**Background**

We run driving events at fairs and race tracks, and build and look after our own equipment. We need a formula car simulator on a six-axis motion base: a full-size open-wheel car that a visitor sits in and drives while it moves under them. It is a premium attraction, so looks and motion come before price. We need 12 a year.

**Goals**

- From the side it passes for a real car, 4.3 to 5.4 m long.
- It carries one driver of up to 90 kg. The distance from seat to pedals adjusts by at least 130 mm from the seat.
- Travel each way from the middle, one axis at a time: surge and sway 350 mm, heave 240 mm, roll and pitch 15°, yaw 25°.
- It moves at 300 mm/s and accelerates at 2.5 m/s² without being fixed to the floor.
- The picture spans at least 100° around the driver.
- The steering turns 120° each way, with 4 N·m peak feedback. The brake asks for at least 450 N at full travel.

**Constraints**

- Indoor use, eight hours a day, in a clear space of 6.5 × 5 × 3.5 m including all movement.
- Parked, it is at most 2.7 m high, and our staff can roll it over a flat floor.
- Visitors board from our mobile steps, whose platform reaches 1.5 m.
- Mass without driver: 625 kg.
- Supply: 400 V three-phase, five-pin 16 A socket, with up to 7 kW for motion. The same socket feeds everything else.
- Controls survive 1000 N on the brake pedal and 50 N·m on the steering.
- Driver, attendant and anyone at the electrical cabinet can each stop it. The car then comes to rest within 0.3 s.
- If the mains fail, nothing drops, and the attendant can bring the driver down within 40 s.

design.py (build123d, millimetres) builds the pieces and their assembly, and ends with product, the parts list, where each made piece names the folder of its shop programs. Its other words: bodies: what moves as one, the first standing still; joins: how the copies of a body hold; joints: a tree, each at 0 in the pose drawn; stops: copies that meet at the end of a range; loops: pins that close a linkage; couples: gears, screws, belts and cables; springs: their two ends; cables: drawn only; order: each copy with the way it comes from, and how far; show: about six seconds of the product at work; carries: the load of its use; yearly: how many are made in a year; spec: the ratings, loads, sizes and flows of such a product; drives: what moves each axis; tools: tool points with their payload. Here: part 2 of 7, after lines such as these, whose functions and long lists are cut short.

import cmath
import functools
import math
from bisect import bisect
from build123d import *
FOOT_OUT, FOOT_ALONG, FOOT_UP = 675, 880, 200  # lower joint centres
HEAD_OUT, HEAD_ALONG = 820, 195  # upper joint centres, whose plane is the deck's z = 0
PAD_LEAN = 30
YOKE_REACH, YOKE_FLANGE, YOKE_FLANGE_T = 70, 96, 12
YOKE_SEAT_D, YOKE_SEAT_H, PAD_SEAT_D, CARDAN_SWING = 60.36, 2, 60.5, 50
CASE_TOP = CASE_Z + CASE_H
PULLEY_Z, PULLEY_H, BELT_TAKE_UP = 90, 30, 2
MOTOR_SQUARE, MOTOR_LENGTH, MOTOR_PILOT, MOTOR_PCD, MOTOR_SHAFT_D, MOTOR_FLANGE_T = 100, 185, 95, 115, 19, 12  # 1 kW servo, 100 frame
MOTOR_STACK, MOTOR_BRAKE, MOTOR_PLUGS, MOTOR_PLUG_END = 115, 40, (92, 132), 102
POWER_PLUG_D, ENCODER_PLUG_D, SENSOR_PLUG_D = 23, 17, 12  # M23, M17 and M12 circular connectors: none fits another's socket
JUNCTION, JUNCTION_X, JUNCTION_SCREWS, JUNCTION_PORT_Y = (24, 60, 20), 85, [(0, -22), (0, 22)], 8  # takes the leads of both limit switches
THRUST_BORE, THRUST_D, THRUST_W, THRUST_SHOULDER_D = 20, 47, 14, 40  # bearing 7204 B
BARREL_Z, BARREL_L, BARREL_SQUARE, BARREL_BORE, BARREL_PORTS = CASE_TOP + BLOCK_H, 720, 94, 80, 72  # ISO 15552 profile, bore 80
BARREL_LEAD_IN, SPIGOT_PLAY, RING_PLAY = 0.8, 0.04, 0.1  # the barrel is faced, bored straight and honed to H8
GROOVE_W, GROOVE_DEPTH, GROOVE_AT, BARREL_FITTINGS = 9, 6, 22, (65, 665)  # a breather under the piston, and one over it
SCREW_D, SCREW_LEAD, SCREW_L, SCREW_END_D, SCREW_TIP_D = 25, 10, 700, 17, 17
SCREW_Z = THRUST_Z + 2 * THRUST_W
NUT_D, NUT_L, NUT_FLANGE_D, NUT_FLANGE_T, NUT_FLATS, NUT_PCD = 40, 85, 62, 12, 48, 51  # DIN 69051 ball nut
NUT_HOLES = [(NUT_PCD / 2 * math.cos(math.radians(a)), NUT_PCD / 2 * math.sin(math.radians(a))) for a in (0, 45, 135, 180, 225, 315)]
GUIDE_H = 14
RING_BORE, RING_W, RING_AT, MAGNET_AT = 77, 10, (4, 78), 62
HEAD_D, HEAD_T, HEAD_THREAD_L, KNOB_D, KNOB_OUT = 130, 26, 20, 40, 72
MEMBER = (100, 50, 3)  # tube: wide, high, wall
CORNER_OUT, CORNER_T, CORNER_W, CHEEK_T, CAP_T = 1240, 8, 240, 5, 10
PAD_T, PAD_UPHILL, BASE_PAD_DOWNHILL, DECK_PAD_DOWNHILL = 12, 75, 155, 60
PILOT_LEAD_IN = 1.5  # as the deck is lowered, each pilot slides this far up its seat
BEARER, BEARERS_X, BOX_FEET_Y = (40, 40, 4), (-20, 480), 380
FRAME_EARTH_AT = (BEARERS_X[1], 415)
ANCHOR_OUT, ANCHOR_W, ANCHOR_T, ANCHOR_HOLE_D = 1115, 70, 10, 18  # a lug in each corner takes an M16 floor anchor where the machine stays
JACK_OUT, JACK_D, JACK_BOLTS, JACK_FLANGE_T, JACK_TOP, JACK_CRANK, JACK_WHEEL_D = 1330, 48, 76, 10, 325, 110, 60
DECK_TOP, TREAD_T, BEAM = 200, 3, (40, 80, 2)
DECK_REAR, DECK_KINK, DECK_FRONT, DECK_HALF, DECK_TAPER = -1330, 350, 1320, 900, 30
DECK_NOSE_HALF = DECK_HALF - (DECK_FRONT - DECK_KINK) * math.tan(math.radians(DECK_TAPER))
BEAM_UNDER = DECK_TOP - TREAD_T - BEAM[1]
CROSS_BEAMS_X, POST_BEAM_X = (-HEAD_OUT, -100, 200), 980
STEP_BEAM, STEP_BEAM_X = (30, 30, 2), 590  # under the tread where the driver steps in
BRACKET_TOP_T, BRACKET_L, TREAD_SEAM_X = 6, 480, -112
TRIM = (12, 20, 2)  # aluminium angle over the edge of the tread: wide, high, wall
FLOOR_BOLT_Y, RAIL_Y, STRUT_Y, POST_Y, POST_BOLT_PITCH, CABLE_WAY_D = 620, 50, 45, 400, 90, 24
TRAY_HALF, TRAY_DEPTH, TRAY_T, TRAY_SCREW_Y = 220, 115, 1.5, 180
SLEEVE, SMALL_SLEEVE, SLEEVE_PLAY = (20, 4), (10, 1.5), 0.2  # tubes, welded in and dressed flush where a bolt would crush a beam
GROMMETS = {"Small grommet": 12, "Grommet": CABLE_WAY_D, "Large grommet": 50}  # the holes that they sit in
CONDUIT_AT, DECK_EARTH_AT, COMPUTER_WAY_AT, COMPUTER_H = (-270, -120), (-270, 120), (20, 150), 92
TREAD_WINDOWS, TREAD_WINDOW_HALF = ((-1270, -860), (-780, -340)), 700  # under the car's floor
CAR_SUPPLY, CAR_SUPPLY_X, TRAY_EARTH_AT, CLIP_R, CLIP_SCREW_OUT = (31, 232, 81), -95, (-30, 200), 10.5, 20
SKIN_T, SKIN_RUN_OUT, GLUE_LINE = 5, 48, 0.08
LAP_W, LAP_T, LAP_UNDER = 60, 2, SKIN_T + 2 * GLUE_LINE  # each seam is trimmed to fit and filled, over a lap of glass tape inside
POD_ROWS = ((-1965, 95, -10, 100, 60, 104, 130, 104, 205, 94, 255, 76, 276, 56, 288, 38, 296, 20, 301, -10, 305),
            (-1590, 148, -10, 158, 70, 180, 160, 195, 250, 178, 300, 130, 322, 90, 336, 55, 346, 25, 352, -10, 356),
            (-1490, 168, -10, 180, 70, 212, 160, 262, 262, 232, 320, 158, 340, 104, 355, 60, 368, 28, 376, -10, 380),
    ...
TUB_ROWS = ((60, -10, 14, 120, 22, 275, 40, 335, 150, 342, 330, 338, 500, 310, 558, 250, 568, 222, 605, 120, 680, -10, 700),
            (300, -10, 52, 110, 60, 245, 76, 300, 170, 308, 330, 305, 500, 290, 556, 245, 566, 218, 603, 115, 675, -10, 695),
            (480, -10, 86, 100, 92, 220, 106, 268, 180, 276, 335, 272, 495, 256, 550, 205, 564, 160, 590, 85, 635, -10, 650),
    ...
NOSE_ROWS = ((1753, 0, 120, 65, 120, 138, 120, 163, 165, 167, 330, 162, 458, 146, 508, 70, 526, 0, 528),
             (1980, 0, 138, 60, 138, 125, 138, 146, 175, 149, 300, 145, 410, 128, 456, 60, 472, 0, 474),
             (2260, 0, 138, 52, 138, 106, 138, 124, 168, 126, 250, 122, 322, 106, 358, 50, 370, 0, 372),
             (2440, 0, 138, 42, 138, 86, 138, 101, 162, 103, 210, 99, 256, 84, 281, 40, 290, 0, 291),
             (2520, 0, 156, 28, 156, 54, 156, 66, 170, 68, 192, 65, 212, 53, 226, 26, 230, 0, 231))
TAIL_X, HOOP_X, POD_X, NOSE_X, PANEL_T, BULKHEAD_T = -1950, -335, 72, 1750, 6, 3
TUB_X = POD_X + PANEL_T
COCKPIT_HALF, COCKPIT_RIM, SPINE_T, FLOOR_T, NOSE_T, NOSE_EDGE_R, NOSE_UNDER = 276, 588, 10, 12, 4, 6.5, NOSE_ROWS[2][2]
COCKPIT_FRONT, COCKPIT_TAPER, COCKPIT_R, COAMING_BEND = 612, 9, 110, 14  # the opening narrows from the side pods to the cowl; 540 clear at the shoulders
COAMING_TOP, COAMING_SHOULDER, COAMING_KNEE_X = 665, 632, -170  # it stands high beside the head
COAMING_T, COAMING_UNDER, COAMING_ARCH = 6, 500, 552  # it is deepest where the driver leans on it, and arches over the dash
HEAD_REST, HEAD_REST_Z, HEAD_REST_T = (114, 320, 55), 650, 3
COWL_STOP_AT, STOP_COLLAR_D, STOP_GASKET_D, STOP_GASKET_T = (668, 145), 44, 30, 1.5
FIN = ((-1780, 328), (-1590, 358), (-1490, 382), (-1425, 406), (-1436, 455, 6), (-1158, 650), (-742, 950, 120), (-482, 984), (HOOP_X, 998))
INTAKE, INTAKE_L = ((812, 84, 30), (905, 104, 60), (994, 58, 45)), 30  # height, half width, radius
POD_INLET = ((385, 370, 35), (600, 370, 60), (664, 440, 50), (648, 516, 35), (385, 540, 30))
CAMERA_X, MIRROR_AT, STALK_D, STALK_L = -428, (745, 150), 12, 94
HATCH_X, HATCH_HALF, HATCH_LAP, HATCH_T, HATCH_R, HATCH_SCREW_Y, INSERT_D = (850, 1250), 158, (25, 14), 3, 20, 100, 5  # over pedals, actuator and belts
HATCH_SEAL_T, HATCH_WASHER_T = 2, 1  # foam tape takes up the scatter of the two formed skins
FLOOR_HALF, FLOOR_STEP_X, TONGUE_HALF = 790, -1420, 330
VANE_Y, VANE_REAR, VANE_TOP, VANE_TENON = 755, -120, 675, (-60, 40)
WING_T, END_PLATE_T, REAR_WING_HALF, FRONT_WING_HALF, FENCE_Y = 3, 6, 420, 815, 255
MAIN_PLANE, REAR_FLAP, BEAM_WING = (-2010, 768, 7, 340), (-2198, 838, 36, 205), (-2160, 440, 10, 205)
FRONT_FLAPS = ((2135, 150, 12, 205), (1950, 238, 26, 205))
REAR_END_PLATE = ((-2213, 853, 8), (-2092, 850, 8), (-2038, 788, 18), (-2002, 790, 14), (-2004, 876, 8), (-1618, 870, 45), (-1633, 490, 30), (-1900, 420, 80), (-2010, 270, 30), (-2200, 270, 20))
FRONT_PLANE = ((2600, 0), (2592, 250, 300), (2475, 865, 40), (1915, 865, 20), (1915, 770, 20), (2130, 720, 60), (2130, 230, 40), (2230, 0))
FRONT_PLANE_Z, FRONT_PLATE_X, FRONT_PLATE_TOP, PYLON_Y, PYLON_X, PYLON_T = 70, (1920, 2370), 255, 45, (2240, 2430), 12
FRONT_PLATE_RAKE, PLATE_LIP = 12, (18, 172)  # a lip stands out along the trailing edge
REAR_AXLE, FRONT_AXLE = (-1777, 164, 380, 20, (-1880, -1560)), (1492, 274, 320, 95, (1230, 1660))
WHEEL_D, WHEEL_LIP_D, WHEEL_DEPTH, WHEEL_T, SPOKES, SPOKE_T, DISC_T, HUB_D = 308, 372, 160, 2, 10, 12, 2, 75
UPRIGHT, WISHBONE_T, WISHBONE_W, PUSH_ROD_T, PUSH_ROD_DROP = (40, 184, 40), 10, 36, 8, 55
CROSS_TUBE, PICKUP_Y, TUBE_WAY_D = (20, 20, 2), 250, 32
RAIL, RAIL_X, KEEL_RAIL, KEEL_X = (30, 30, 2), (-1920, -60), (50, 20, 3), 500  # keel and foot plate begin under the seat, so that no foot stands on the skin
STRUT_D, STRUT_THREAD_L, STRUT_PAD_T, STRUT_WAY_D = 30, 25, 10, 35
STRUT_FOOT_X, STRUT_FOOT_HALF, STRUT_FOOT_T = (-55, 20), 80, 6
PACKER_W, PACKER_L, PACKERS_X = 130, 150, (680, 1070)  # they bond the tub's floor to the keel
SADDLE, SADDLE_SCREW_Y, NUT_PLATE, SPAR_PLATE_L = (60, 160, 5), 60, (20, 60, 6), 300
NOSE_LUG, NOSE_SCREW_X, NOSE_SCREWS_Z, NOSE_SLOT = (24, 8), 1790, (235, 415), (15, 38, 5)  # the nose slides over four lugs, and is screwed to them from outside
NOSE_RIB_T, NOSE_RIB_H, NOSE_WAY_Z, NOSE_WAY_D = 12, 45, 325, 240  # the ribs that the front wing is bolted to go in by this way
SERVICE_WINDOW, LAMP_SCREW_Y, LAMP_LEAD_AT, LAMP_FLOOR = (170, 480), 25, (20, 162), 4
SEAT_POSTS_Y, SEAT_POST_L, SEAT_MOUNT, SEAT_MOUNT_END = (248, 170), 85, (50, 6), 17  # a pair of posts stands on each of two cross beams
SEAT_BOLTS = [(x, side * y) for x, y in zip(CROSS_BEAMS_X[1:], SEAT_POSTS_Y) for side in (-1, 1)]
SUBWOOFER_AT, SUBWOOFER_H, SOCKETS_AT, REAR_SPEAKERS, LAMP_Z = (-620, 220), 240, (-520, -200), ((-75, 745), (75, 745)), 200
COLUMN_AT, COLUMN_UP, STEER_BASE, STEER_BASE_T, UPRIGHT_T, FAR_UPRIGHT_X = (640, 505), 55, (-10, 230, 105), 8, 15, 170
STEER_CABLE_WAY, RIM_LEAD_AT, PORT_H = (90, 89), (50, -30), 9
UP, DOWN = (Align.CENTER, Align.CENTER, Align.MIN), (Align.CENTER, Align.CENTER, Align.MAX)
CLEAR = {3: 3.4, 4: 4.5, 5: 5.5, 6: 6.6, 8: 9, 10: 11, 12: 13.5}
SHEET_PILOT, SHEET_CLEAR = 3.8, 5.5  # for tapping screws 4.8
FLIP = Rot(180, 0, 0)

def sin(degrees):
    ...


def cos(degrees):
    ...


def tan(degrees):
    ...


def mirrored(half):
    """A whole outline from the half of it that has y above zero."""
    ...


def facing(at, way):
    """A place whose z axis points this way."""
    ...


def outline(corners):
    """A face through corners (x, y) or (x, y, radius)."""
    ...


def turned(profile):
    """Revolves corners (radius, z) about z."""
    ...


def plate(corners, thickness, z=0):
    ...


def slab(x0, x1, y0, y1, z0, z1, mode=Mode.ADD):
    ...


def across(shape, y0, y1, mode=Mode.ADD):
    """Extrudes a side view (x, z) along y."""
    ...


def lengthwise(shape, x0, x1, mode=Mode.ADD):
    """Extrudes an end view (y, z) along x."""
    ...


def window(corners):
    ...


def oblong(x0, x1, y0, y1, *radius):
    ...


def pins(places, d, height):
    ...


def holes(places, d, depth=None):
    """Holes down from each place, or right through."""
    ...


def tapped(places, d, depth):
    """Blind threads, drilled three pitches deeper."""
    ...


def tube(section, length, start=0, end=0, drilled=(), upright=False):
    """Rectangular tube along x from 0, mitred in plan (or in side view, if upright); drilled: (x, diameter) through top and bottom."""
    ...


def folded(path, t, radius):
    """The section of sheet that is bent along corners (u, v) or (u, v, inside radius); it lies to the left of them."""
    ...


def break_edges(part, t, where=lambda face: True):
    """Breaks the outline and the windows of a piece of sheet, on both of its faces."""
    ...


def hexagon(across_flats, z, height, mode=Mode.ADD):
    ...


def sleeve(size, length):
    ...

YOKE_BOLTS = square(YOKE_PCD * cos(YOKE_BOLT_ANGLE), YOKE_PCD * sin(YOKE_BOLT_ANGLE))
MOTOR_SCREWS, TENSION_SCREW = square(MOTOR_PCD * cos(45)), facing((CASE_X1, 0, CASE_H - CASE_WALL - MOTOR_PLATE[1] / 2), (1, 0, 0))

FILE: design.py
def make_ball_screw():
    """Measured from the lower joint: drive end, lock nut thread, bearing journal, ball thread, tip."""
    end, journal, r, tip, top, clip = SCREW_END_D / 2, THRUST_BORE / 2, SCREW_D / 2, SCREW_TIP_D / 2, SCREW_Z + SCREW_L, 8.1
    with BuildPart() as part:
        turned([(0, PULLEY_Z - 2.7), (end - 0.4, PULLEY_Z - 2.7), (end, PULLEY_Z - 2.3), (end, PULLEY_Z - 1.05), (clip, PULLEY_Z - 1.05), (clip, PULLEY_Z), (end, PULLEY_Z), (end, PULLEY_Z + PULLEY_H),
                (journal - 0.5, PULLEY_Z + PULLEY_H), (journal, PULLEY_Z + PULLEY_H + 0.5), (journal, SCREW_Z), (r, SCREW_Z), (r, top), (tip, top), (tip, top + GUIDE_H), (clip, top + GUIDE_H),
                (clip, top + GUIDE_H + 1.05), (tip, top + GUIDE_H + 1.05), (tip, top + GUIDE_H + 3), (tip - 0.5, top + GUIDE_H + 3.5), (0, top + GUIDE_H + 3.5)])
        with BuildSketch(Plane.YZ.offset(end - 3)):
            with Locations((0, PULLEY_Z + PULLEY_H / 2)):
                SlotOverall(25, 4.98, rotation=90)  # P9
        extrude(amount=5, mode=Mode.SUBTRACT)
    return part.part


def make_pulley_key():
    with BuildPart() as part:  # DIN 6885 A, 5 x 5 x 25
        with BuildSketch():
            SlotOverall(25, 5)
        extrude(amount=5)
    return part.part


def make_ball_nut():
    with BuildPart() as part:
        Cylinder(NUT_FLANGE_D / 2, NUT_FLANGE_T, align=DOWN)
        Box(NUT_FLANGE_D, NUT_FLATS, NUT_FLANGE_T, align=DOWN, mode=Mode.INTERSECT)
        Cylinder(NUT_D / 2, NUT_L - NUT_FLANGE_T, align=UP)
        chamfer(part.edges().filter_by(GeomType.CIRCLE).sort_by(Axis.Z)[-1], 0.8)
        Hole(SCREW_D / 2)
        holes(NUT_HOLES, CLEAR[6])
    return part.part


def make_lock_nut():
    with BuildPart() as part:
        turned([(THRUST_BORE / 2, 0), (16, 0), (16, 8), (14, 10), (THRUST_BORE / 2, 10)])
        with PolarLocations(16, 4):
            Box(4, 4, 30, mode=Mode.SUBTRACT)
    return part.part


def split_band():
    """A band that is sprung into a groove of the piston."""
    with BuildPart() as part:
        turned([(RING_BORE / 2, 0), ((BARREL_BORE - RING_PLAY) / 2, 0), ((BARREL_BORE - RING_PLAY) / 2, RING_W - 0.2), (RING_BORE / 2, RING_W - 0.2)])
        slab(0, BARREL_BORE, -1, 1, -1, RING_W, Mode.SUBTRACT)
    return part.part


def motor_section(cut):
    half = MOTOR_SQUARE / 2
    return [p for k in range(4) for z in (complex(half, cut - half), complex(half, half - cut)) for p in [((z * 1j ** k).real, (z * 1j ** k).imag)]]


def make_servo_motor():
    """Flange on z = 0, ribbed stator above it, power socket toward +y."""
    with BuildPart() as part:
        with BuildSketch():
            RectangleRounded(MOTOR_SQUARE, MOTOR_SQUARE, 8)
        extrude(amount=MOTOR_FLANGE_T)
        pins([FLIP], MOTOR_PILOT, 3)
        with BuildSketch(Plane.XY.offset(MOTOR_FLANGE_T)):
            Polygon(*motor_section(30), align=None)
            with PolarLocations(MOTOR_SQUARE / 2, 4):
                with GridLocations(0, 10, 1, 4):
                    Rectangle(5, 3, mode=Mode.SUBTRACT)
        extrude(amount=MOTOR_STACK - MOTOR_FLANGE_T)
        holes(MOTOR_SCREWS, CLEAR[8])
        holes([(0, 0, MOTOR_STACK)], 52, MOTOR_STACK - 20)
        Hole(10.02)
        slab(-16, 16, 45, 54, MOTOR_PLUGS[0] - 16, MOTOR_PLUGS[0] + 16)
        pins([facing((0, 54, MOTOR_PLUGS[0]), (0, 1, 0))], POWER_PLUG_D, 14)
    return part.part


def make_servo_brake():
    with BuildPart() as part:
        plate(motor_section(30), MOTOR_BRAKE, MOTOR_STACK)
        Hole(10.02)
        slab(-14, 14, 45, 54, MOTOR_PLUGS[1] - 14, MOTOR_PLUGS[1] + 14)
        pins([facing((0, 54, MOTOR_PLUGS[1]), (0, 1, 0))], ENCODER_PLUG_D, 14)
    return part.part


def make_servo_encoder():
    z = MOTOR_STACK + MOTOR_BRAKE
    with BuildPart() as part:
        turned([(10.02, z), (36, z), (33, MOTOR_LENGTH, 6), (0, MOTOR_LENGTH), (0, z + 18), (10.02, z + 18)])
    return part.part


def make_servo_rotor():
    low, r = PULLEY_Z - CASE_TOP, MOTOR_SHAFT_D / 2
    with BuildPart() as part:
        turned([(0, low), (r - 0.5, low), (r, low + 0.5), (r, -3), (10, -3), (10, 20.1), (25, 20.1), (25, MOTOR_STACK - 0.1), (10, MOTOR_STACK - 0.1), (10, MOTOR_STACK + MOTOR_BRAKE + 16), (0, MOTOR_STACK + MOTOR_BRAKE + 16)])
        slab(0, r + 2.5, -3, 3, low + 2, low + 34)  # key
    return part.part


def round_plug(d):
    r = d / 2
    with BuildPart() as part:
        turned([(r, 0), (r + 3, 0), (r + 3, 18), (r + 1, 18), (r + 1, 38), (r - 3, 48), (0, 48), (0, 14), (r, 14)])
    return part.part


def make_sensor_junction():
    """Two lead entries on top, and a socket toward +y."""
    w, length, h = JUNCTION
    with BuildPart() as part:
        plate(oblong(-w / 2, w / 2, -length / 2, length / 2, 3), h)
        pins([(0, side * JUNCTION_PORT_Y, h) for side in (-1, 1)], 10, PORT_H)
        pins([facing((0, length / 2, h / 2), (0, 1, 0))], SENSOR_PLUG_D, 14)
        holes(JUNCTION_SCREWS, CLEAR[4])
    return part.part


def make_ball_knob():
    with BuildPart() as part:  # DIN 319 C40
        with Locations((0, 0, 17)):
            Sphere(KNOB_D / 2)
        split(bisect_by=Plane.XY)
        holes([FLIP], 10, 18)
    return part.part


def make_grease_nipple():
    with BuildPart() as part:  # DIN 71412 A, M6
        hexagon(7, 0, 3)
        turned([(0, -5.5), (3, -5.5), (3, 3), (2.2, 4), (2.2, 6.5), (3.25, 8), (2.2, 10.5), (0, 10.5)])
    return part.part


def make_breather():
    with BuildPart() as part:
        hexagon(13, 0, 4)
        turned([(0, -6), (5, -6), (5, 4), (5.5, 4), (4, 9), (0, 9)])
    return part.part


def make_limit_switch():
    with BuildPart() as part:
        Box(GROOVE_W, 30, GROOVE_DEPTH + 2, align=UP)
        chamfer(part.edges().filter_by(Axis.Y), 1)
    return part.part


# ================================================================ Base
def on_pad(uphill, behind=0):
    """(along, up) of a point of a joint's pad, from the middle of the cross: uphill on its face, and behind it."""
    return (YOKE_REACH + behind) * sin(PAD_LEAN) + uphill * cos(PAD_LEAN), uphill * sin(PAD_LEAN) - (YOKE_REACH + behind) * cos(PAD_LEAN)


def to_corner(out):
    """How far along a side the corner plate lies, this far out."""
    return (CORNER_OUT - out * cos(60)) / sin(60)


CHEEK_TOP = round(FOOT_UP + on_pad(PAD_UPHILL, PAD_T)[1])
CHEEKS_OUT = (FOOT_OUT + YOKE_FLANGE / 2 - CHEEK_T, FOOT_OUT - YOKE_FLANGE / 2)


def make_base_member():
    length = 2 * to_corner(FOOT_OUT)
    return tube(MEMBER, length, 30, -30, [(300, 6), (length - 300, 6)])  # with vents, clear of the wedges


def bearer_half(x):
    return (FOOT_OUT - MEMBER[0] / 2 - x * cos(60)) / sin(60)


def bearer(x):
    half = bearer_half(x)
    with BuildPart() as part:
        add(tube(BEARER, 2 * half, -30, 30))
        holes([(half + y, 0, BEARER[1] / 2) for y in (-BOX_FEET_Y, BOX_FEET_Y)], 8, BEARER[1] / 2)
        if x == FRAME_EARTH_AT[0]:
            holes([(half + FRAME_EARTH_AT[1], 0, BEARER[1] / 2)], 6, BEARER[1] / 2)
    return part.part


def make_long_bearer():
    return bearer(BEARERS_X[0])


def make_short_bearer():
    return bearer(BEARERS_X[1])


def make_corner_plate():
    with BuildPart() as part:
        Box(CORNER_W, CHEEK_TOP, CORNER_T, align=(Align.CENTER, Align.MIN, Align.MIN))
    return part.part


def cheek(out):
    """One side of a wedge: x along the base member, y up."""
    along, up = on_pad(0, PAD_T)
    slope = lambda z: FOOT_ALONG + along + (z - FOOT_UP - up) / tan(PAD_LEAN)
    end = to_corner(out + CHEEK_T)
    with BuildPart() as part:
        plate([(slope(MEMBER[1] + 3), MEMBER[1]), (end, MEMBER[1]), (end, CHEEK_TOP), (slope(CHEEK_TOP), CHEEK_TOP), (slope(MEMBER[1] + 3), MEMBER[1] + 3)], CHEEK_T)
    return part.part


def make_outer_cheek():
    return cheek(CHEEKS_OUT[0])


def make_inner_cheek():
    return cheek(CHEEKS_OUT[1])


def joint_pad(downhill, lead_in=0):
    with BuildPart() as part:
        slab(-YOKE_FLANGE / 2, YOKE_FLANGE / 2, -downhill, PAD_UPHILL, 0, PAD_T)
        with BuildSketch():  # seat of the SAE 1310 pilot
            Circle(PAD_SEAT_D / 2)
            if lead_in:
                SlotCenterPoint((0, -lead_in / 2), (0, 0), PAD_SEAT_D)
        extrude(amount=PAD_T, mode=Mode.SUBTRACT)
        holes(YOKE_BOLTS, 10)
    return part.part


def make_base_pad():
    return joint_pad(BASE_PAD_DOWNHILL)


def make_corner_cap():
    """Closes two wedges, and reaches out to carry the jack."""
    along = FOOT_ALONG + on_pad(PAD_UPHILL, PAD_T)[0] + 1
    seen = lambda out: (out * cos(60) + along * sin(60), out * sin(60) - along * cos(60))
    tip, half, slot = JACK_OUT + 35, JACK_BOLTS / 2 + 18, JACK_D / 2 + 0.5
    with BuildPart() as part:
        plate(mirrored([seen(CHEEKS_OUT[1]), seen(CHEEKS_OUT[0] + CHEEK_T), (CORNER_OUT + CORNER_T, CORNER_W / 2), (tip, half, 15)]), CAP_T)
        holes([(JACK_OUT, 0)], 2 * slot)
        slab(JACK_OUT, tip, -slot, slot, 0, CAP_T, Mode.SUBTRACT)
        holes([(JACK_OUT, y * JACK_BOLTS / 2) for y in (-1, 1)], CLEAR[8])
    return part.part


def make_anchor_lug():
    with BuildPart() as part:
        plate(mirrored([(x, bearer_half(x)) for x in (ANCHOR_OUT - ANCHOR_W / 2, ANCHOR_OUT + ANCHOR_W / 2)]), ANCHOR_T)
        holes([(ANCHOR_OUT, 0)], ANCHOR_HOLE_D)
    return part.part


# ---- Crank jack with castor, wound up clear of the floor
def make_jack_tube():
    with BuildPart() as part:
        turned([(17, 105), (JACK_D / 2, 105), (JACK_D / 2, JACK_TOP, 5), (6, JACK_TOP), (6, JACK_TOP - 8), (17, JACK_TOP - 8)])
        with BuildSketch(Plane.XY.offset(CHEEK_TOP - JACK_FLANGE_T)):
            RectangleRounded(60, JACK_BOLTS + 30, 12)
            Circle(17, mode=Mode.SUBTRACT)
        extrude(amount=JACK_FLANGE_T)
        holes([(0, y * JACK_BOLTS / 2) for y in (-1, 1)], 8)
    return part.part


JACK_AXLE = (12, 0, JACK_WHEEL_D / 2 + 2)


def make_jack_leg():
    with BuildPart() as part:
        turned([(0, 68), (22, 68), (22, 78), (17, 78), (17, 280), (6, 280), (6, 120), (0, 120)])
        extrude(Plane.XZ * outline([(-20, 70), (4, 22, 6), (22, 22, 6), (22, 70)]), 16, both=True)
        slab(-40, 60, -13, 13, 0, 66, Mode.SUBTRACT)
        with Locations(JACK_AXLE):
            Cylinder(4, 38, rotation=(90, 0, 0))
    return part.part


def make_jack_wheel():
    with BuildPart() as part:
        turned([(4, -12), (JACK_WHEEL_D / 2, -12, 5), (JACK_WHEEL_D / 2, 12, 5), (4, 12)])
    return part.part


def make_jack_crank():
    arm = JACK_TOP + 55
    with BuildPart() as part:
        with BuildLine(Plane.XZ) as path:
            FilletPolyline((0, 130), (0, arm), (JACK_CRANK, arm + 8), (JACK_CRANK, arm + 50), radius=14)
        with BuildSketch(Plane.XY.offset(130)):
            Circle(6)
        sweep(path=path.wire())
    return part.part


def make_jack_knob():
    z = JACK_TOP + 82
    with BuildPart() as part:
        turned([(6, z), (11, z), (12, z + 20), (22, z + 24), (22, z + 44, 8), (0, z + 44), (0, z + 23), (6, z + 23)])
    return part.part


# ================================================================ Deck
def deck_outline(inset=0):
    """Corners of the side at +y, from the rear."""
    return [(DECK_REAR + inset, DECK_HALF - inset), (DECK_KINK - inset * tan(DECK_TAPER / 2), DECK_HALF - inset), (DECK_FRONT - inset, DECK_NOSE_HALF - inset * tan(45 - DECK_TAPER / 2))]


RIM = deck_outline(BEAM[0] / 2)  # middle line of the edge beams
SIDE_BEAM_L, TAPER_BEAM_L, CROSS_BEAM_L = math.dist(*RIM[:2]), math.dist(*RIM[1:]), 2 * (DECK_HALF - BEAM[0])
SIDE_SCREWS, TAPER_SCREWS = (80, 620, 1150, 1290, 1590), (90, 560, 1020)  # tread plate screws, along each beam
POST_BEAM_L = 2 * (DECK_HALF - (POST_BEAM_X - DECK_KINK) * tan(DECK_TAPER) - BEAM[0] / cos(DECK_TAPER))
BRACKET_BEAM_X = (CROSS_BEAMS_X[-1] + BEAM[0] / 2, POST_BEAM_X - BEAM[0] / 2)
BRACKET_BEAM_L = (BRACKET_BEAM_X[1] - BRACKET_BEAM_X[0]) / sin(60)
STEP_BEAM_L = 2 * (HEAD_OUT - BEAM[0] / 2 - STEP_BEAM_X * cos(60)) / sin(60)
RAIL_BOLTS, FLOOR_BOLTS = ([(x, side * y) for x in (RIM[0][0], CROSS_BEAMS_X[1]) for side in (-1, 1)] for y in (RAIL_Y, FLOOR_BOLT_Y))
STRUTS = [(x, y * STRUT_Y) for x in (POST_BEAM_X, RIM[2][0]) for y in (-1, 1)]
POST_BOLTS = [(POST_BEAM_X, y * (POST_Y + k * POST_BOLT_PITCH / 2)) for y in (-1, 1) for k in (-1, 1)]
TREAD_SCREWS = [(x, side * y) for side in (-1, 1) for x, y in [*((RIM[0][0] + s, RIM[0][1]) for s in SIDE_SCREWS), *((RIM[1][0] + s * cos(DECK_TAPER), RIM[1][1] - s * sin(DECK_TAPER)) for s in TAPER_SCREWS)]]


SLEEVE_WAY, SMALL_SLEEVE_WAY = SLEEVE[0] + SLEEVE_PLAY, SMALL_SLEEVE[0] + SLEEVE_PLAY


def both_sides(length, *drilled):
    return [(length / 2 + side * y, d) for y, d in drilled for side in (-1, 1)]


def make_beam_sleeve():
    return sleeve(SLEEVE, BEAM[1])


def make_side_beam():
    return tube(BEAM, SIDE_BEAM_L, -45, DECK_TAPER / 2, [(s, SHEET_PILOT) for s in SIDE_SCREWS])


def make_taper_beam():
    return tube(BEAM, TAPER_BEAM_L, -DECK_TAPER / 2, 45 - DECK_TAPER / 2, [(s, SHEET_PILOT) for s in TAPER_SCREWS])


def make_rear_beam():
    return tube(BEAM, 2 * RIM[0][1], -45, 45, both_sides(2 * RIM[0][1], (RAIL_Y, SLEEVE_WAY), (FLOOR_BOLT_Y, SLEEVE_WAY)))


def make_front_beam():
    return tube(BEAM, 2 * RIM[2][1], DECK_TAPER / 2 - 45, 45 - DECK_TAPER / 2, both_sides(2 * RIM[2][1], (STRUT_Y, SLEEVE_WAY)))


def make_cross_beam():
    with BuildPart() as part:
        add(tube(BEAM, CROSS_BEAM_L, drilled=both_sides(CROSS_BEAM_L, (RAIL_Y, SLEEVE_WAY), (FLOOR_BOLT_Y, SLEEVE_WAY), *((y, SLEEVE_WAY) for y in SEAT_POSTS_Y), (POST_Y + CLIP_SCREW_OUT, SHEET_PILOT))))
        holes([Pos(CROSS_BEAM_L / 2 + side * TRAY_SCREW_Y, 0, 0) * Rot(90, 0, 0) for side in (-1, 1)], SHEET_PILOT)
    return part.part


def make_post_beam():
    return tube(BEAM, POST_BEAM_L, -DECK_TAPER, DECK_TAPER, both_sides(POST_BEAM_L, (STRUT_Y, SLEEVE_WAY), (POST_Y, CABLE_WAY_D), *((y, SLEEVE_WAY) for x, y in POST_BOLTS if y > 0)))


def make_bracket_beam():
    return tube(BEAM, BRACKET_BEAM_L, -30, -30, [(BRACKET_BEAM_L - 100, 6)])  # with a vent


def make_step_beam():
    with BuildPart() as part:
        add(tube(STEP_BEAM, STEP_BEAM_L, -30, 30))
        holes([(STEP_BEAM_L / 2, 0, 0)], 6, STEP_BEAM[1])  # vent
    return part.part


def bracket_corner(uphill):
    along, up = on_pad(uphill, PAD_T)
    return HEAD_ALONG - along, -up


def make_bracket_top():
    with BuildPart() as part:
        with BuildSketch():
            RectangleRounded(YOKE_FLANGE + 24, BRACKET_L, 10)
        extrude(amount=BRACKET_TOP_T)
    return part.part


def make_bracket_cheek():
    low, high = bracket_corner(DECK_PAD_DOWNHILL), bracket_corner(-PAD_UPHILL + 2)
    half = [low, high, (high[0], BEAM_UNDER - BRACKET_TOP_T)]
    with BuildPart() as part:
        plate([*half, *((-x, z) for x, z in reversed(half))], CHEEK_T)
    return part.part


def make_bracket_sole():
    with BuildPart() as part:
        Box(YOKE_FLANGE, 2 * bracket_corner(DECK_PAD_DOWNHILL)[0] - 1, CHEEK_T, align=UP)
    return part.part


def make_deck_pad():
    return joint_pad(DECK_PAD_DOWNHILL, PILOT_LEAD_IN)


def tread(x0, x1, deburred):
    with BuildPart() as part:
        plate(mirrored([(x, y, 4) for x, y in deck_outline()]), TREAD_T)
        for places, d in ((TREAD_SCREWS, SHEET_CLEAR), (RAIL_BOLTS + FLOOR_BOLTS + STRUTS + POST_BOLTS + SEAT_BOLTS, CLEAR[10]), ([CONDUIT_AT], 32.5), ([DECK_EARTH_AT], CLEAR[6]),
                          ([COMPUTER_WAY_AT], GROMMETS["Large grommet"]), ([(POST_BEAM_X, -POST_Y), (POST_BEAM_X, POST_Y)], CABLE_WAY_D + 8)):
            holes(places, d)
        for span in TREAD_WINDOWS:
            window(oblong(*span, -TREAD_WINDOW_HALF, TREAD_WINDOW_HALF, 40))
        slab(x0, x1, -DECK_HALF, DECK_HALF, 0, TREAD_T, Mode.INTERSECT)
        if deburred:
            break_edges(part, TREAD_T)
    return part.part


def make_rear_tread(deburred=True):
    return tread(DECK_REAR, TREAD_SEAM_X - 0.5, deburred)


def make_front_tread(deburred=True):
    return tread(TREAD_SEAM_X + 0.5, DECK_FRONT, deburred)


TRIM_CORNERS = mirrored(deck_outline(-TRIM[2]))


def edge_trim(length):
    """It lies on its top, along x from 0."""
    w, h, wall = TRIM
    mitre = w * tan(DECK_TAPER / 2)
    with BuildPart() as part:
        plate([(0, 0), (length, 0), (length - mitre, w), (mitre, w)], h)
        slab(0, length, wall, w, wall, h, Mode.SUBTRACT)
    return part.part


def make_side_trim():
    return edge_trim(math.dist(*TRIM_CORNERS[:2]))


def make_taper_trim():
    return edge_trim(math.dist(*TRIM_CORNERS[1:3]))


# ================================================================ Sculpted skins
def between(rows, x):
    """The corners of the section at x, as y + iz, on curves that pass through the rows and never overshoot them."""
    k = min(max(bisect([row[0] for row in rows], x) - 1, 0), len(rows) - 2)
    rate = lambda i, j: (rows[i + 1][j] - rows[i][j]) / (rows[i + 1][0] - rows[i][0])

    def slope(i, j):
        p, q = rate(max(i - 1, 0), j), rate(min(i, len(rows) - 2), j)
        return 2 * p * q / (p + q) if p * q > 0 else 0

    h = rows[k + 1][0] - rows[k][0]
    t = (x - rows[k][0]) / h
    v = [(1 + 2 * t) * (1 - t) ** 2 * rows[k][j] + t * t * (3 - 2 * t) * rows[k + 1][j] + t * (1 - t) * h * ((1 - t) * slope(k, j) - t * slope(k + 1, j)) for j in range(1, len(rows[0]))]
    return [complex(y, z) for y, z in zip(v[::2], v[1::2])]


def rounded(corners, s, closed):
    """A point of the B-spline in these corners; closed: it runs on into its mirror image."""
    ends = [-corners[i].conjugate() if closed else 2 * corners[j] - corners[i] for i, j in ((1, 0), (-2, -1))]
    k = min(max(int(s), 0), len(corners) - 2)
    t = s - k
    weights = ((1 - t) ** 3, 3 * t ** 3 - 6 * t * t + 4, 1 + 3 * t + 3 * t * t - 3 * t ** 3, t ** 3)
    return sum(w * c for w, c in zip(weights, [ends[0], *corners, ends[1]][k:])) / 6


def section_at(rows, x, wall=0, closed=False):
    """Points of the left half of a section, from below; with a wall, those of its inside."""
    back, here, ahead = (between(rows, x + step) for step in (-1, 0, 1))
    points = []
    for s in (k / 3 for k in range(3 * len(here) - 2)):
        run = rounded(here, s + 0.001, closed) - rounded(here, s - 0.001, closed)
        inward = 1j * run / abs(run)
        lean = ((rounded(ahead, s, closed) - rounded(back, s, closed)) / 2 / inward).real
        p = rounded(here, s, closed) + inward * wall * math.hypot(1, lean)
        points.append(Vector(x, p.real, p.imag))
    return points


def curve(points, **how):
    return Edge.make_spline(points, parameters=list(range(len(points) + len(how))), **how)


def stations(x0, x1, step=40):
    count = math.ceil((x1 - x0) / step)
    return [x0 + (x1 - x0) * k / count for k in range(count + 1)]


@functools.cache
def skin(rows, x0, x1, y0, z0, z1, walls=(0, SKIN_T)):
    """The left half of a stretch of the body, trimmed to these planes; walls: how deep under the outside it begins and ends."""
    wires = []
    for x in stations(x0 - SKIN_RUN_OUT, x1 + SKIN_RUN_OUT):
        outer, inner = (section_at(rows, x, wall) for wall in walls)
        wires.append(Wire([curve(outer), Edge.make_line(outer[-1], inner[-1]), curve(inner), Edge.make_line(inner[0], outer[0])]))
    return Solid.make_loft(wires) & Solid.make_box(x1 - x0 - 2 * GLUE_LINE, 1000, z1 - z0, Plane((x0 + GLUE_LINE, y0 + GLUE_LINE, z0 + GLUE_LINE)))


def on_tub(x, y, wall, top):
    """The point of the tub's floor or top at this place, so deep under its outside."""
    line, middle, side = curve(section_at(TUB_ROWS, x, wall)), float(top), 0.35 + 0.2 * top
    while abs(side - middle) > 1e-7:
        half = (middle + side) / 2
        middle, side = (half, side) if (line @ half).Y < abs(y) else (middle, half)
    return Vector(x, y, (line @ middle).Z)


def along_tub(section, x0, x1):
    """A loft through the polygons that section gives at each x."""
    return Solid.make_loft([Wire.make_polygon(section(x)) for x in stations(x0, x1)])


def section_face(rows, x, y0=0):
    """What the left half of a section encloses, above the floor and outside y0, as (y, z) in the flat."""
    points = [Vector(p.Y, p.Z) for p in section_at(rows, x)]
    corner = Vector(-20, points[0].Y)
    whole = Face(Wire([curve(points), Edge.make_line(points[-1], corner), Edge.make_line(corner, points[0])]))
    return whole & outline(oblong(y0, 1000, FLOOR_T, 1100))


# ================================================================ Body
ENGINE_COVER = (POD_ROWS, TAIL_X, HOOP_X, SPINE_T / 2, FLOOR_T, 1100)
SIDE_POD = (POD_ROWS, HOOP_X, POD_X, COCKPIT_HALF, FLOOR_T, 1100)
TUB = (TUB_ROWS, TUB_X, NOSE_X, 0, 0, COCKPIT_RIM)
HOOP_PITCH = UPRIGHT[1] + WISHBONE_T
PUSH_TUBE_AHEAD = UPRIGHT[0] / 2 + PUSH_ROD_T + CROSS_TUBE[0] / 2


def cross_tubes(axle):
    """(x, z) of the two lower and the two upper tubes, and of the one for the push rods."""
    x, z, _, _, tubes_x = axle
    low = z - UPRIGHT[1] / 2 - WISHBONE_T - CROSS_TUBE[1] / 2
    return [*((at, low + up) for up in (0, HOOP_PITCH) for at in tubes_x), (x + PUSH_TUBE_AHEAD, low + HOOP_PITCH + (CROSS_TUBE[1] + RAIL[1]) * (axle is FRONT_AXLE))]


def on_scuttle(x, y):
    """A point of the tub's top, and the way that it faces there."""
    here, ahead, left = (on_tub(x + u, y + v, 0, True) for u, v in ((0, 0), (1, 0), (0, 1)))
    return here, (ahead - here).cross(left - here).normalized()

HATCH_SCREWS = [on_scuttle(x + end * HATCH_LAP[0] / 2, side * HATCH_SCREW_Y) for x, end in zip(HATCH_X, (-1, 1)) for side in (-1, 1)]
REAR_TUBES, FRONT_TUBES = cross_tubes(REAR_AXLE), cross_tubes(FRONT_AXLE)
KEEL_TOP = FRONT_TUBES[0][1] - CROSS_TUBE[1] / 2
STRUT_TOP = KEEL_TOP - KEEL_RAIL[1] - STRUT_PAD_T
STRUT_L = STRUT_TOP - STRUT_FOOT_T
MIRROR_Z = 553  # where the stalk passes the skin
ENGINE_COVER_HOLES = [((x, 300, z), (0, 1, 0), TUBE_WAY_D, 300) for x, z in REAR_TUBES]  # at, from, diameter, depth
TUB_HOLES = [*(((x, 300, z), (0, 1, 0), TUBE_WAY_D, 200) for x, z in FRONT_TUBES), *(((x, y, 80), (0, 0, -1), STRUT_WAY_D, 60) for x, y in STRUTS if y > 0),
             ((*SEAT_BOLTS[-1], 30), (0, 0, -1), STRUT_WAY_D, 50), ((*MIRROR_AT, COCKPIT_RIM), (0, 0, 1), STALK_D + 0.1, 60),
             *((tuple(at + up), tuple(up), INSERT_D, 2 * SKIN_T) for at, up in HATCH_SCREWS if at.Y > 0)]
COWL_STOP = on_scuttle(*COWL_STOP_AT)
LEFT_TUB_HOLES = [*TUB_HOLES, (tuple(COWL_STOP[0] + COWL_STOP[1]), tuple(COWL_STOP[1]), 22.5, 3 * SKIN_T)]
COCKPIT_FRONT_HALF = COCKPIT_HALF - (COCKPIT_FRONT - TUB_X) * tan(COCKPIT_TAPER)


def cockpit_opening(inset):
    """Its plan, drawn in by so much. It ends at the roll hoop."""
    kink = (TUB_X - inset * tan(COCKPIT_TAPER / 2), COCKPIT_HALF - inset, COAMING_BEND - inset)
    corner = (COCKPIT_FRONT - inset, COCKPIT_FRONT_HALF - inset * tan(45 - COCKPIT_TAPER / 2), COCKPIT_R - inset)
    return outline(mirrored([(HOOP_X, COCKPIT_HALF - inset), kink, corner]))


def hatch_opening():
    extrude(Pos(0, 0, COCKPIT_RIM) * outline(oblong(*HATCH_X, -HATCH_HALF, HATCH_HALF, HATCH_R)), 100, dir=(0, 0, -1), mode=Mode.SUBTRACT)


@functools.cache
def body_half(stretch, drilled=(), right=False):
    with BuildPart() as part:
        if right:
            add(mirror(body_half(stretch, drilled), Plane.XZ, mode=Mode.PRIVATE))
        else:
            add(skin(*stretch))
            for at, way, d, depth in drilled:
                holes([facing(at, way)], d, depth)
            if stretch is TUB:
                hatch_opening()
                extrude(Pos(0, 0, COAMING_UNDER) * cockpit_opening(-GLUE_LINE), COAMING_TOP - COAMING_UNDER, dir=(0, 0, 1), mode=Mode.SUBTRACT)
    return part.part


def make_left_engine_cover():
    return body_half(ENGINE_COVER, tuple(ENGINE_COVER_HOLES))


def make_right_engine_cover():
    return body_half(ENGINE_COVER, tuple(ENGINE_COVER_HOLES), True)


def make_left_side_pod():
    return body_half(SIDE_POD, ())


def make_right_side_pod():
    return body_half(SIDE_POD, (), True)


def make_left_tub():
    return body_half(TUB, tuple(LEFT_TUB_HOLES))


def make_right_tub():
    return body_half(TUB, tuple(TUB_HOLES), True)


def make_coaming():
    """Frames the cockpit from roll hoop to roll hoop. Bonded to the edges of pods and tub, and standing on both pod mouths, it is the beam that the driver climbs out on."""
    rear, side = HOOP_X + PANEL_T, Plane((TUB_X, COCKPIT_HALF, 0), x_dir=(cos(COCKPIT_TAPER), -sin(COCKPIT_TAPER), 0), z_dir=(-sin(COCKPIT_TAPER), -cos(COCKPIT_TAPER), 0))
    with BuildPart() as part:
        extrude(Pos(0, 0, COAMING_UNDER) * (cockpit_opening(0) - cockpit_opening(COAMING_T)), COAMING_TOP - COAMING_UNDER, dir=(0, 0, 1))
        slab(rear, COCKPIT_FRONT, 0, COCKPIT_HALF, COAMING_UNDER, COAMING_TOP, Mode.INTERSECT)
        across(outline([(COAMING_KNEE_X, COAMING_TOP), (POD_X - 10, COAMING_SHOULDER), (COCKPIT_FRONT, COAMING_SHOULDER), (COCKPIT_FRONT, COAMING_TOP)]), 0, COCKPIT_HALF, Mode.SUBTRACT)
        for start, end, edge, level in ((8, 85, COAMING_SHOULDER, COCKPIT_RIM), (350, 425, COAMING_UNDER, COAMING_ARCH)):
            extrude(side * outline([(start, edge), (end, level, 40), (COCKPIT_FRONT, level), (COCKPIT_FRONT, edge)]), COCKPIT_HALF, both=True, mode=Mode.SUBTRACT)
        across(outline([(rear, COAMING_UNDER), (POD_X - 30, COAMING_UNDER), (COAMING_KNEE_X, COCKPIT_RIM, 150), (rear, COCKPIT_RIM)]), 0, COCKPIT_HALF, Mode.SUBTRACT)
        mirror(about=Plane.XZ)
    return part.part


def make_head_rest():
    """A hollow bolster on the roll hoop, over the seat's back. It lies on its open side, with y along x and z along y."""
    depth, width, height = HEAD_REST
    with BuildPart() as part:
        for wall, mode in ((0, Mode.ADD), (HEAD_REST_T, Mode.SUBTRACT)):
            sections = ((0, 0, 0), (depth - 30, 12, 0), (depth - 10, 24, 3), (depth - wall, 42, 9))
            loft([Pos(0, 0, z) * outline(oblong(wall + side - width / 2, width / 2 - side - wall, wall + top, height - top - wall, 22 - top - wall)) for z, side, top in sections], ruled=True, mode=mode)
    return part.part


HATCH = (TUB_ROWS, HATCH_X[0] - HATCH_LAP[0], HATCH_X[1] + HATCH_LAP[0], -GLUE_LINE, 480, 620)


def over_scuttle(low, high):
    """A layer so high above the tub's top, with the hatch's outline and holes."""
    add(skin(*HATCH, (-high, -low)))
    slab(*HATCH[1:3], 0, HATCH_HALF + HATCH_LAP[1], *HATCH[4:], Mode.INTERSECT)
    mirror(about=Plane.XZ)
    holes([facing(at + up * (high + 3), up) for at, up in HATCH_SCREWS], CLEAR[4], high + 6)


def make_scuttle_hatch():
    with BuildPart() as part:
        over_scuttle(HATCH_SEAL_T, HATCH_SEAL_T + HATCH_T)
    return part.part


def make_hatch_seal():
    with BuildPart() as part:
        over_scuttle(GLUE_LINE, HATCH_SEAL_T)
        hatch_opening()
    return part.part


def tub_lap(x0, x1, top):
    """Laid on the left half, with the right one clamped to it over release film; that half is bonded onto it when the tub is closed."""
    def section(x):
        middle, edge = (on_tub(x, y, LAP_UNDER, top) for y in (0, LAP_W / 2))
        face = [edge, middle, Vector(x, -edge.Y, edge.Z)]
        return [*face, *(p + Vector(0, 0, -LAP_T if top else LAP_T) for p in reversed(face))]

    with BuildPart() as part:
        add(along_tub(section, x0, x1))
    return part.part


def make_floor_lap():
    return tub_lap(TUB_X + 10, NOSE_X - 10, False)


def make_cowl_lap():
    return tub_lap(COLUMN_AT[0] + 65, HATCH_X[0] - 5, True)


def make_scuttle_lap():
    return tub_lap(HATCH_X[1] + 5, NOSE_X - 10, True)


def pod_lap(side):
    """Across the seam between engine cover and side pod."""
    with BuildPart() as part:
        add(skin(POD_ROWS, HOOP_X - LAP_W / 2, HOOP_X + LAP_W / 2, COCKPIT_HALF + 10, FLOOR_T + 10, 1100, (LAP_UNDER, LAP_UNDER + LAP_T)))
        if side < 0:
            mirror(about=Plane.XZ, mode=Mode.REPLACE)
    return part.part


def packer(x0):
    """Sanded to the gap between the tub's floor and both keel rails."""
    def section(x):
        low = [on_tub(x, k * PACKER_W / 2, LAP_UNDER, False) for k in (-1, 1)]
        edges = [on_tub(x, k * (LAP_W / 2 + 2), LAP_UNDER, False) for k in (-1, 1)]
        relief = [p + Vector(0, 0, LAP_T + 2) for p in edges]
        return [low[0], edges[0], *relief, edges[1], low[1], *(Vector(x, p.Y, KEEL_TOP - KEEL_RAIL[1]) for p in reversed(low))]

    with BuildPart() as part:
        add(along_tub(section, x0, x0 + PACKER_L))
    return part.part


def nose_room(wall):
    wires = []
    for x in stations(NOSE_ROWS[0][0] + wall, NOSE_ROWS[-1][0] - wall, 25):
        half = section_at(NOSE_ROWS, x, wall, True)
        wires.append(Wire([curve([*half, *(Vector(x, -p.Y, p.Z) for p in half[-2:0:-1])], periodic=True)]))
    room = Solid.make_loft(wires)
    return room.fillet(NOSE_EDGE_R - wall, room.faces().sort_by(Axis.X)[0].edges())


def on_nose(side, z, wall):
    """A place on the nose's flank, so deep under its outside, with its z outward and its x forward."""
    def at(x, up):
        line, low, high = curve(section_at(NOSE_ROWS, x, 0, True)), 0.3, 0.75
        while high - low > 1e-7:
            half = (low + high) / 2
            low, high = (half, high) if (line @ half).Z < up else (low, half)
        return Vector(x, side * (line @ low).Y, up)

    here, ahead, above = (at(NOSE_SCREW_X + u, z + v) for u, v in ((0, 0), (1, 0), (0, 1)))
    return Location(Plane(here, x_dir=ahead - here, z_dir=(above - here).cross(ahead - here) * side)) * Pos(0, 0, -wall)


NOSE_SCREWS, NOSE_LUGS = ([on_nose(side, z, wall) for side in (-1, 1) for z in NOSE_SCREWS_Z] for wall in (0, NOSE_T + 2 * GLUE_LINE + NOSE_LUG[1]))
NOSE_LUG_L = NOSE_SCREW_X - NOSE_X
NOSE_SLOTS = [tuple((lug * Pos(BULKHEAD_T - NOSE_LUG_L, 0, NOSE_LUG[1] / 2 - 2)).position)[1:] for lug in NOSE_LUGS]


def nose_slot(y, z):
    w, h, r = NOSE_SLOT
    return oblong(y - w / 2, y + w / 2, z - h / 2, z + h / 2, r)


def make_nose():
    with BuildPart() as part:
        add(nose_room(0))
        add(nose_room(NOSE_T), mode=Mode.SUBTRACT)
        holes([screw * Pos(0, 0, 1) for screw in NOSE_SCREWS], CLEAR[8], 2 * NOSE_T)
        for at in NOSE_SLOTS:
            lengthwise(outline(nose_slot(*at)), NOSE_X, NOSE_ROWS[0][0] + 2 * NOSE_T, Mode.SUBTRACT)
        holes([facing((NOSE_ROWS[0][0], 0, NOSE_WAY_Z), (-1, 0, 0))], NOSE_WAY_D, 2 * NOSE_T)
        holes([Pos(x, y, NOSE_UNDER - 1) * FLIP for x, y in PYLON_SCREWS], CLEAR[6], 2 * NOSE_T)
    return part.part


def nose_rib(x):
    """Bonded across the nose's floor and up its sides, it takes two of the wing's bolts. It lies flat, with y along x and z along y."""
    floor = NOSE_UNDER + NOSE_T + 2 * GLUE_LINE
    half = section_at(NOSE_ROWS, x + NOSE_RIB_T / 2, NOSE_T + 2 * GLUE_LINE, True)
    inside = Face(Wire([curve([*(Vector(p.Y, p.Z) for p in half), *(Vector(-p.Y, p.Z) for p in half[-2:0:-1])], periodic=True)]))
    with BuildPart() as part:
        extrude(inside & outline(oblong(-200, 200, floor + 0.05, floor + NOSE_RIB_H)), NOSE_RIB_T, dir=(0, 0, 1))
        tapped([facing((side * PYLON_Y, floor, NOSE_RIB_T / 2), (0, -1, 0)) for side in (-1, 1)], 6, 20)
    return part.part


def make_rear_nose_rib():
    return nose_rib(PYLON_SCREWS[0][0])


def make_front_nose_rib():
    return nose_rib(PYLON_SCREWS[-1][0])


def end_plate(rows, x, thickness):
    """Closes both halves of the skin; it lies flat, with y along x and z along y."""
    extrude(section_face(rows, x), thickness, dir=(0, 0, 1))
    mirror(about=Plane.YZ)


def make_tail_plate():
    with BuildPart() as part:
        end_plate(POD_ROWS, TAIL_X, PANEL_T)
        holes([(y, LAMP_Z + z) for y, z in LAMP_SCREWS], CLEAR[5])
        holes([(-LAMP_LEAD_AT[0], LAMP_LEAD_AT[1])], 10)
    return part.part


def speaker_holes(places):
    holes(places, 40)
    holes([(x + k * 23, y + k * 23) for x, y in places for k in (-1, 1)], CLEAR[4])


def make_roll_hoop():
    """The wall behind the seat."""
    with BuildPart() as part:
        end_plate(POD_ROWS, HOOP_X, PANEL_T)
        slab(-COCKPIT_HALF + 0.5, COCKPIT_HALF - 0.5, 0, 1100, 0, PANEL_T, Mode.INTERSECT)
        window(oblong(-SERVICE_WINDOW[0], SERVICE_WINDOW[0], -20, SERVICE_WINDOW[1], 20))  # with the seat out, sockets and speakers are reached here
        window(air_mouth(22))
        speaker_holes(REAR_SPEAKERS)
    return part.part


def air_mouth(inset):
    """The intake's outline, drawn in toward its middle by so many per cent."""
    keep, middle = 1 - inset / 100, INTAKE[1][0]
    return [(y * keep, middle + (z - middle) * keep, r * keep) for z, y, r in mirrored(INTAKE)]


def make_air_intake():
    with BuildPart() as part:
        loft([Pos(0, 0, z) * outline(air_mouth(inset)) for z, inset in ((0, 0), (INTAKE_L - 14, 1), (INTAKE_L - 4, 4), (INTAKE_L, 10))], ruled=True)
        loft([Pos(0, 0, z) * outline(air_mouth(inset)) for z, inset in ((0, 22), (INTAKE_L - 5, 20), (INTAKE_L, 15))], ruled=True, mode=Mode.SUBTRACT)
    return part.part


def fin_top(x):
    (x0, z0), (x1, z1) = FIN[-2:]
    return z0 + (x - x0) * (z1 - z0) / (x1 - x0)


def make_spine():
    """Lies between the halves of the engine cover, and stands out as the fin."""
    under = [(HOOP_X, 930), (-640, 890, 100), (-960, 620), (-1250, 415, 200), (-1590, 312), (FIN[0][0], 288)]
    notch = [(CAMERA_X - 40, fin_top(CAMERA_X - 40)), (CAMERA_X - 40, 960), (CAMERA_X + 40, 960), (CAMERA_X + 40, fin_top(CAMERA_X + 40))]
    with BuildPart() as part:
        plate([*FIN[:-1], *notch, FIN[-1], *under], SPINE_T)
    return part.part


def make_camera_pod():
    """The T-shaped dummy on the roll hoop; its tongue sits in the spine."""
    with BuildPart() as part:
        with BuildSketch(Plane.XY.offset(38)):
            Ellipse(62, 13)
        with BuildSketch(Plane.XY.offset(120)):
            with Locations((-6, 0)):
                Ellipse(62, 13)
        loft()
        with BuildSketch(Plane.XZ):
            with Locations((-6, 125)):
                Ellipse(68, 19, rotation=6)
        extrude(amount=75, both=True)
        slab(-39.8, 39.8, -SPINE_T / 2 + 0.1, SPINE_T / 2 - 0.1, 0, 38)
    return part.part


def make_pod_mouth():
    """Closes a side pod toward the tub, steadies the vane, and has a step that carries the coaming."""
    foot, step = 250, COCKPIT_HALF - COAMING_T
    with BuildPart() as part:
        extrude(section_face(POD_ROWS, POD_X, foot), PANEL_T, dir=(0, 0, 1))
        plate(oblong(660, VANE_Y + PANEL_T, 440, 480), PANEL_T)
        window([(foot, 55), (305, 150, 60), (310, 430, 60), (step, COAMING_UNDER - 20, 10), (step, COAMING_UNDER), (COCKPIT_HALF + 0.2, COAMING_UNDER), (COCKPIT_HALF + 0.2, COAMING_TOP), (foot, COAMING_TOP)])
        window(POD_INLET)
    return part.part


def make_inlet_screen():
    with BuildPart() as part:
        plate([(375, 360, 30), (605, 360, 60), (676, 438, 50), (662, 526, 35), (375, 550, 25)], 2)
        for y in range(410, 620, 40):
            window(oblong(y, y + 6, 395, 505, 2.5))
    return part.part


def make_floor():
    """The left half; the right one is the same, turned over."""
    with BuildPart() as part:
        plate([(TUB_X, 0), (TUB_X, FLOOR_HALF, 10), (FLOOR_STEP_X, FLOOR_HALF, 60), (FLOOR_STEP_X, 500, 60), (-1540, TONGUE_HALF, 100), (TAIL_X - PANEL_T, TONGUE_HALF, 40), (TAIL_X - PANEL_T, 0)], FLOOR_T)
        holes([p for p in RAIL_BOLTS + FLOOR_BOLTS if p[1] > 0], CLEAR[10])
        holes([(CROSS_BEAMS_X[1], SEAT_POSTS_Y[0])], STRUT_WAY_D)
        holes([(x, abs(y)) for x, y in (CONDUIT_AT, COMPUTER_WAY_AT)], 58)
        holes([(x, abs(y)) for x, y in (*SUBWOOFER_SCREWS, *SOCKETS_SCREWS)], 3.3)
        with BuildSketch():
            with Locations((sum(VANE_TENON) / 2, VANE_Y + PANEL_T / 2)):
                SlotCenterToCenter(VANE_TENON[1] - VANE_TENON[0], PANEL_T + 0.3)
        extrude(amount=FLOOR_T, mode=Mode.SUBTRACT)
    return part.part


def vane(side):
    """Stands on the floor's edge; its top curls in over the pod."""
    band = [(-70, VANE_TOP), (PANEL_T, VANE_TOP, 40), (PANEL_T, 1)]
    shape = [(VANE_TENON[0], 1), (VANE_TENON[1], 1), (VANE_TENON[1], FLOOR_T), (POD_X, FLOOR_T), (POD_X, VANE_TOP + 10), (VANE_REAR, VANE_TOP + 10), (VANE_REAR, 290, 40), (-80, 200, 60), (-80, 90, 60),
             (VANE_REAR, FLOOR_T), (VANE_TENON[0], FLOOR_T)]
    with BuildPart() as part:
        lengthwise(folded(band[::-1], PANEL_T, 40), VANE_REAR, POD_X)
        across(outline(shape), -100, 100, Mode.INTERSECT)
        across(outline(oblong(-14, -8, 210, 600, 2.5)), -20, 20, Mode.SUBTRACT)
        if side < 0:
            mirror(about=Plane.XZ, mode=Mode.REPLACE)
    return part.part


def make_left_vane():
    return vane(1)


def make_right_vane():
    return vane(-1)


def make_mirror():
    with BuildPart() as part:
        lengthwise(outline(oblong(-55, 55, 62, 104, 19)), -14, 28)
        fillet(part.faces().sort_by(Axis.X)[-1].edges(), 16)
        lengthwise(outline(oblong(-51, 51, 66, 100, 15)), -14, -11, Mode.SUBTRACT)
        holes([Pos(0, 0, 62) * FLIP], STALK_D + 0.2, STALK_L - 74)
    return part.part


def make_mirror_stalk():
    with BuildPart() as part:
        pins([(0, 0, -12)], STALK_D, STALK_L)
    return part.part


# ================================================================ Wings
def aerofoil(chord):
    """Corners of the skin, from the trailing edge forward along the underside and back over the top."""
    return [(0, -2 * WING_T - 0.3), (0.66 * chord, -0.17 * chord, 0.6 * chord), (1.1 * chord, 0, round(chord / 40)), (0, 0)]


def wing_seat(chord):
    """Where a saddle lies under the element."""
    (x0, z0), (x1, z1, _) = aerofoil(chord)[:2]
    return Pos(x0, 0, z0) * Rot(0, math.degrees(math.atan2(z0 - z1, x1 - x0)), 0) * Pos(0.28 * chord, 0, 0)


def wing_at(x, z, incidence, chord):
    return Pos(x, 0, z) * Rot(0, incidence, 0)


SADDLE_SCREWS, NUT_PLATE_SCREWS = ([(0, -y), (0, y)] for y in (SADDLE_SCREW_Y, 20))
LAMP_SCREWS = [(side * LAMP_SCREW_Y, z) for side in (-1, 1) for _, z in NUT_PLATE_SCREWS]
SADDLES = [wing_at(*element) * wing_seat(element[3]) * Pos(0, 0, -SADDLE[2]) for element in (MAIN_PLANE, BEAM_WING)]


def wing(chord, span, screwed=True):
    with BuildPart() as part:
        across(folded(aerofoil(chord), WING_T, 0), -span / 2, span / 2)
        if screwed:
            holes([wing_seat(chord) * Pos(*at) * FLIP for at in SADDLE_SCREWS], CLEAR[5], WING_T)
    return part.part


def make_main_plane():
    return wing(MAIN_PLANE[3], 2 * REAR_WING_HALF)


def make_rear_flap():
    return wing(REAR_FLAP[3], 2 * REAR_WING_HALF)


def make_front_flap():
    return wing(FRONT_FLAPS[0][3], FRONT_WING_HALF - FENCE_Y, False)


def make_rear_end_plate():
    with BuildPart() as part:
        plate(REAR_END_PLATE, END_PLATE_T)
    return part.part


WING_PLATE_T = 10
PYLON_SCREWS = [(x, side * PYLON_Y) for x in (PYLON_X[0] + 40, PYLON_X[1] - 40) for side in (-1, 1)]
PLATE_SCREWS = [(x, side * (FRONT_WING_HALF + WING_PLATE_T / 2)) for x in (FRONT_PLATE_X[0] + 60, FRONT_PLATE_X[1] - 60) for side in (-1, 1)]


def make_front_plane():
    with BuildPart() as part:
        plate(mirrored(FRONT_PLANE), FLOOR_T)
        holes(PYLON_SCREWS, CLEAR[6])
        holes(PLATE_SCREWS, SHEET_CLEAR)
    return part.part


def standing_plate(corners, thickness, screws, d, depth):
    """A plate on the front wing, lying flat, with holes in its lower edge."""
    with BuildPart() as part:
        plate(corners, thickness)
        holes([facing((x, FRONT_PLANE_Z, thickness / 2), (0, -1, 0)) for x, y in screws if y > 0], d, depth)
    return part.part


def make_front_end_plate():
    rear, front = FRONT_PLATE_X
    return standing_plate([(rear + FRONT_PLATE_RAKE, FRONT_PLANE_Z), (front, FRONT_PLANE_Z), (front, FRONT_PLATE_TOP - 12, 12), (rear, FRONT_PLATE_TOP, 8)], WING_PLATE_T, PLATE_SCREWS, SHEET_PILOT, 24)


def make_plate_lip():
    with BuildPart() as part:
        Box(*PLATE_LIP, END_PLATE_T, align=(Align.CENTER, Align.MIN, Align.MIN))
    return part.part


def make_wing_pylon():
    return standing_plate([(PYLON_X[0], FRONT_PLANE_Z), (PYLON_X[1], FRONT_PLANE_Z), (PYLON_X[1] - 20, NOSE_UNDER), (PYLON_X[0] - 60, NOSE_UNDER)], PYLON_T, PYLON_SCREWS, CLEAR[6], NOSE_UNDER - FRONT_PLANE_Z)


def make_flap_fence():
    with BuildPart() as part:
        plate([(2135, FRONT_PLANE_Z), (2350, FRONT_PLANE_Z), (2350, 125, 20), (2135, 168, 60), (1940, 252, 8), (1935, 215, 10), (2030, 130, 100)], END_PLATE_T)
    return part.part


# ================================================================ Wheels, along z from the upright's outer face
def barrel_r(z):
    return WHEEL_D / 2 + z * tan(1)
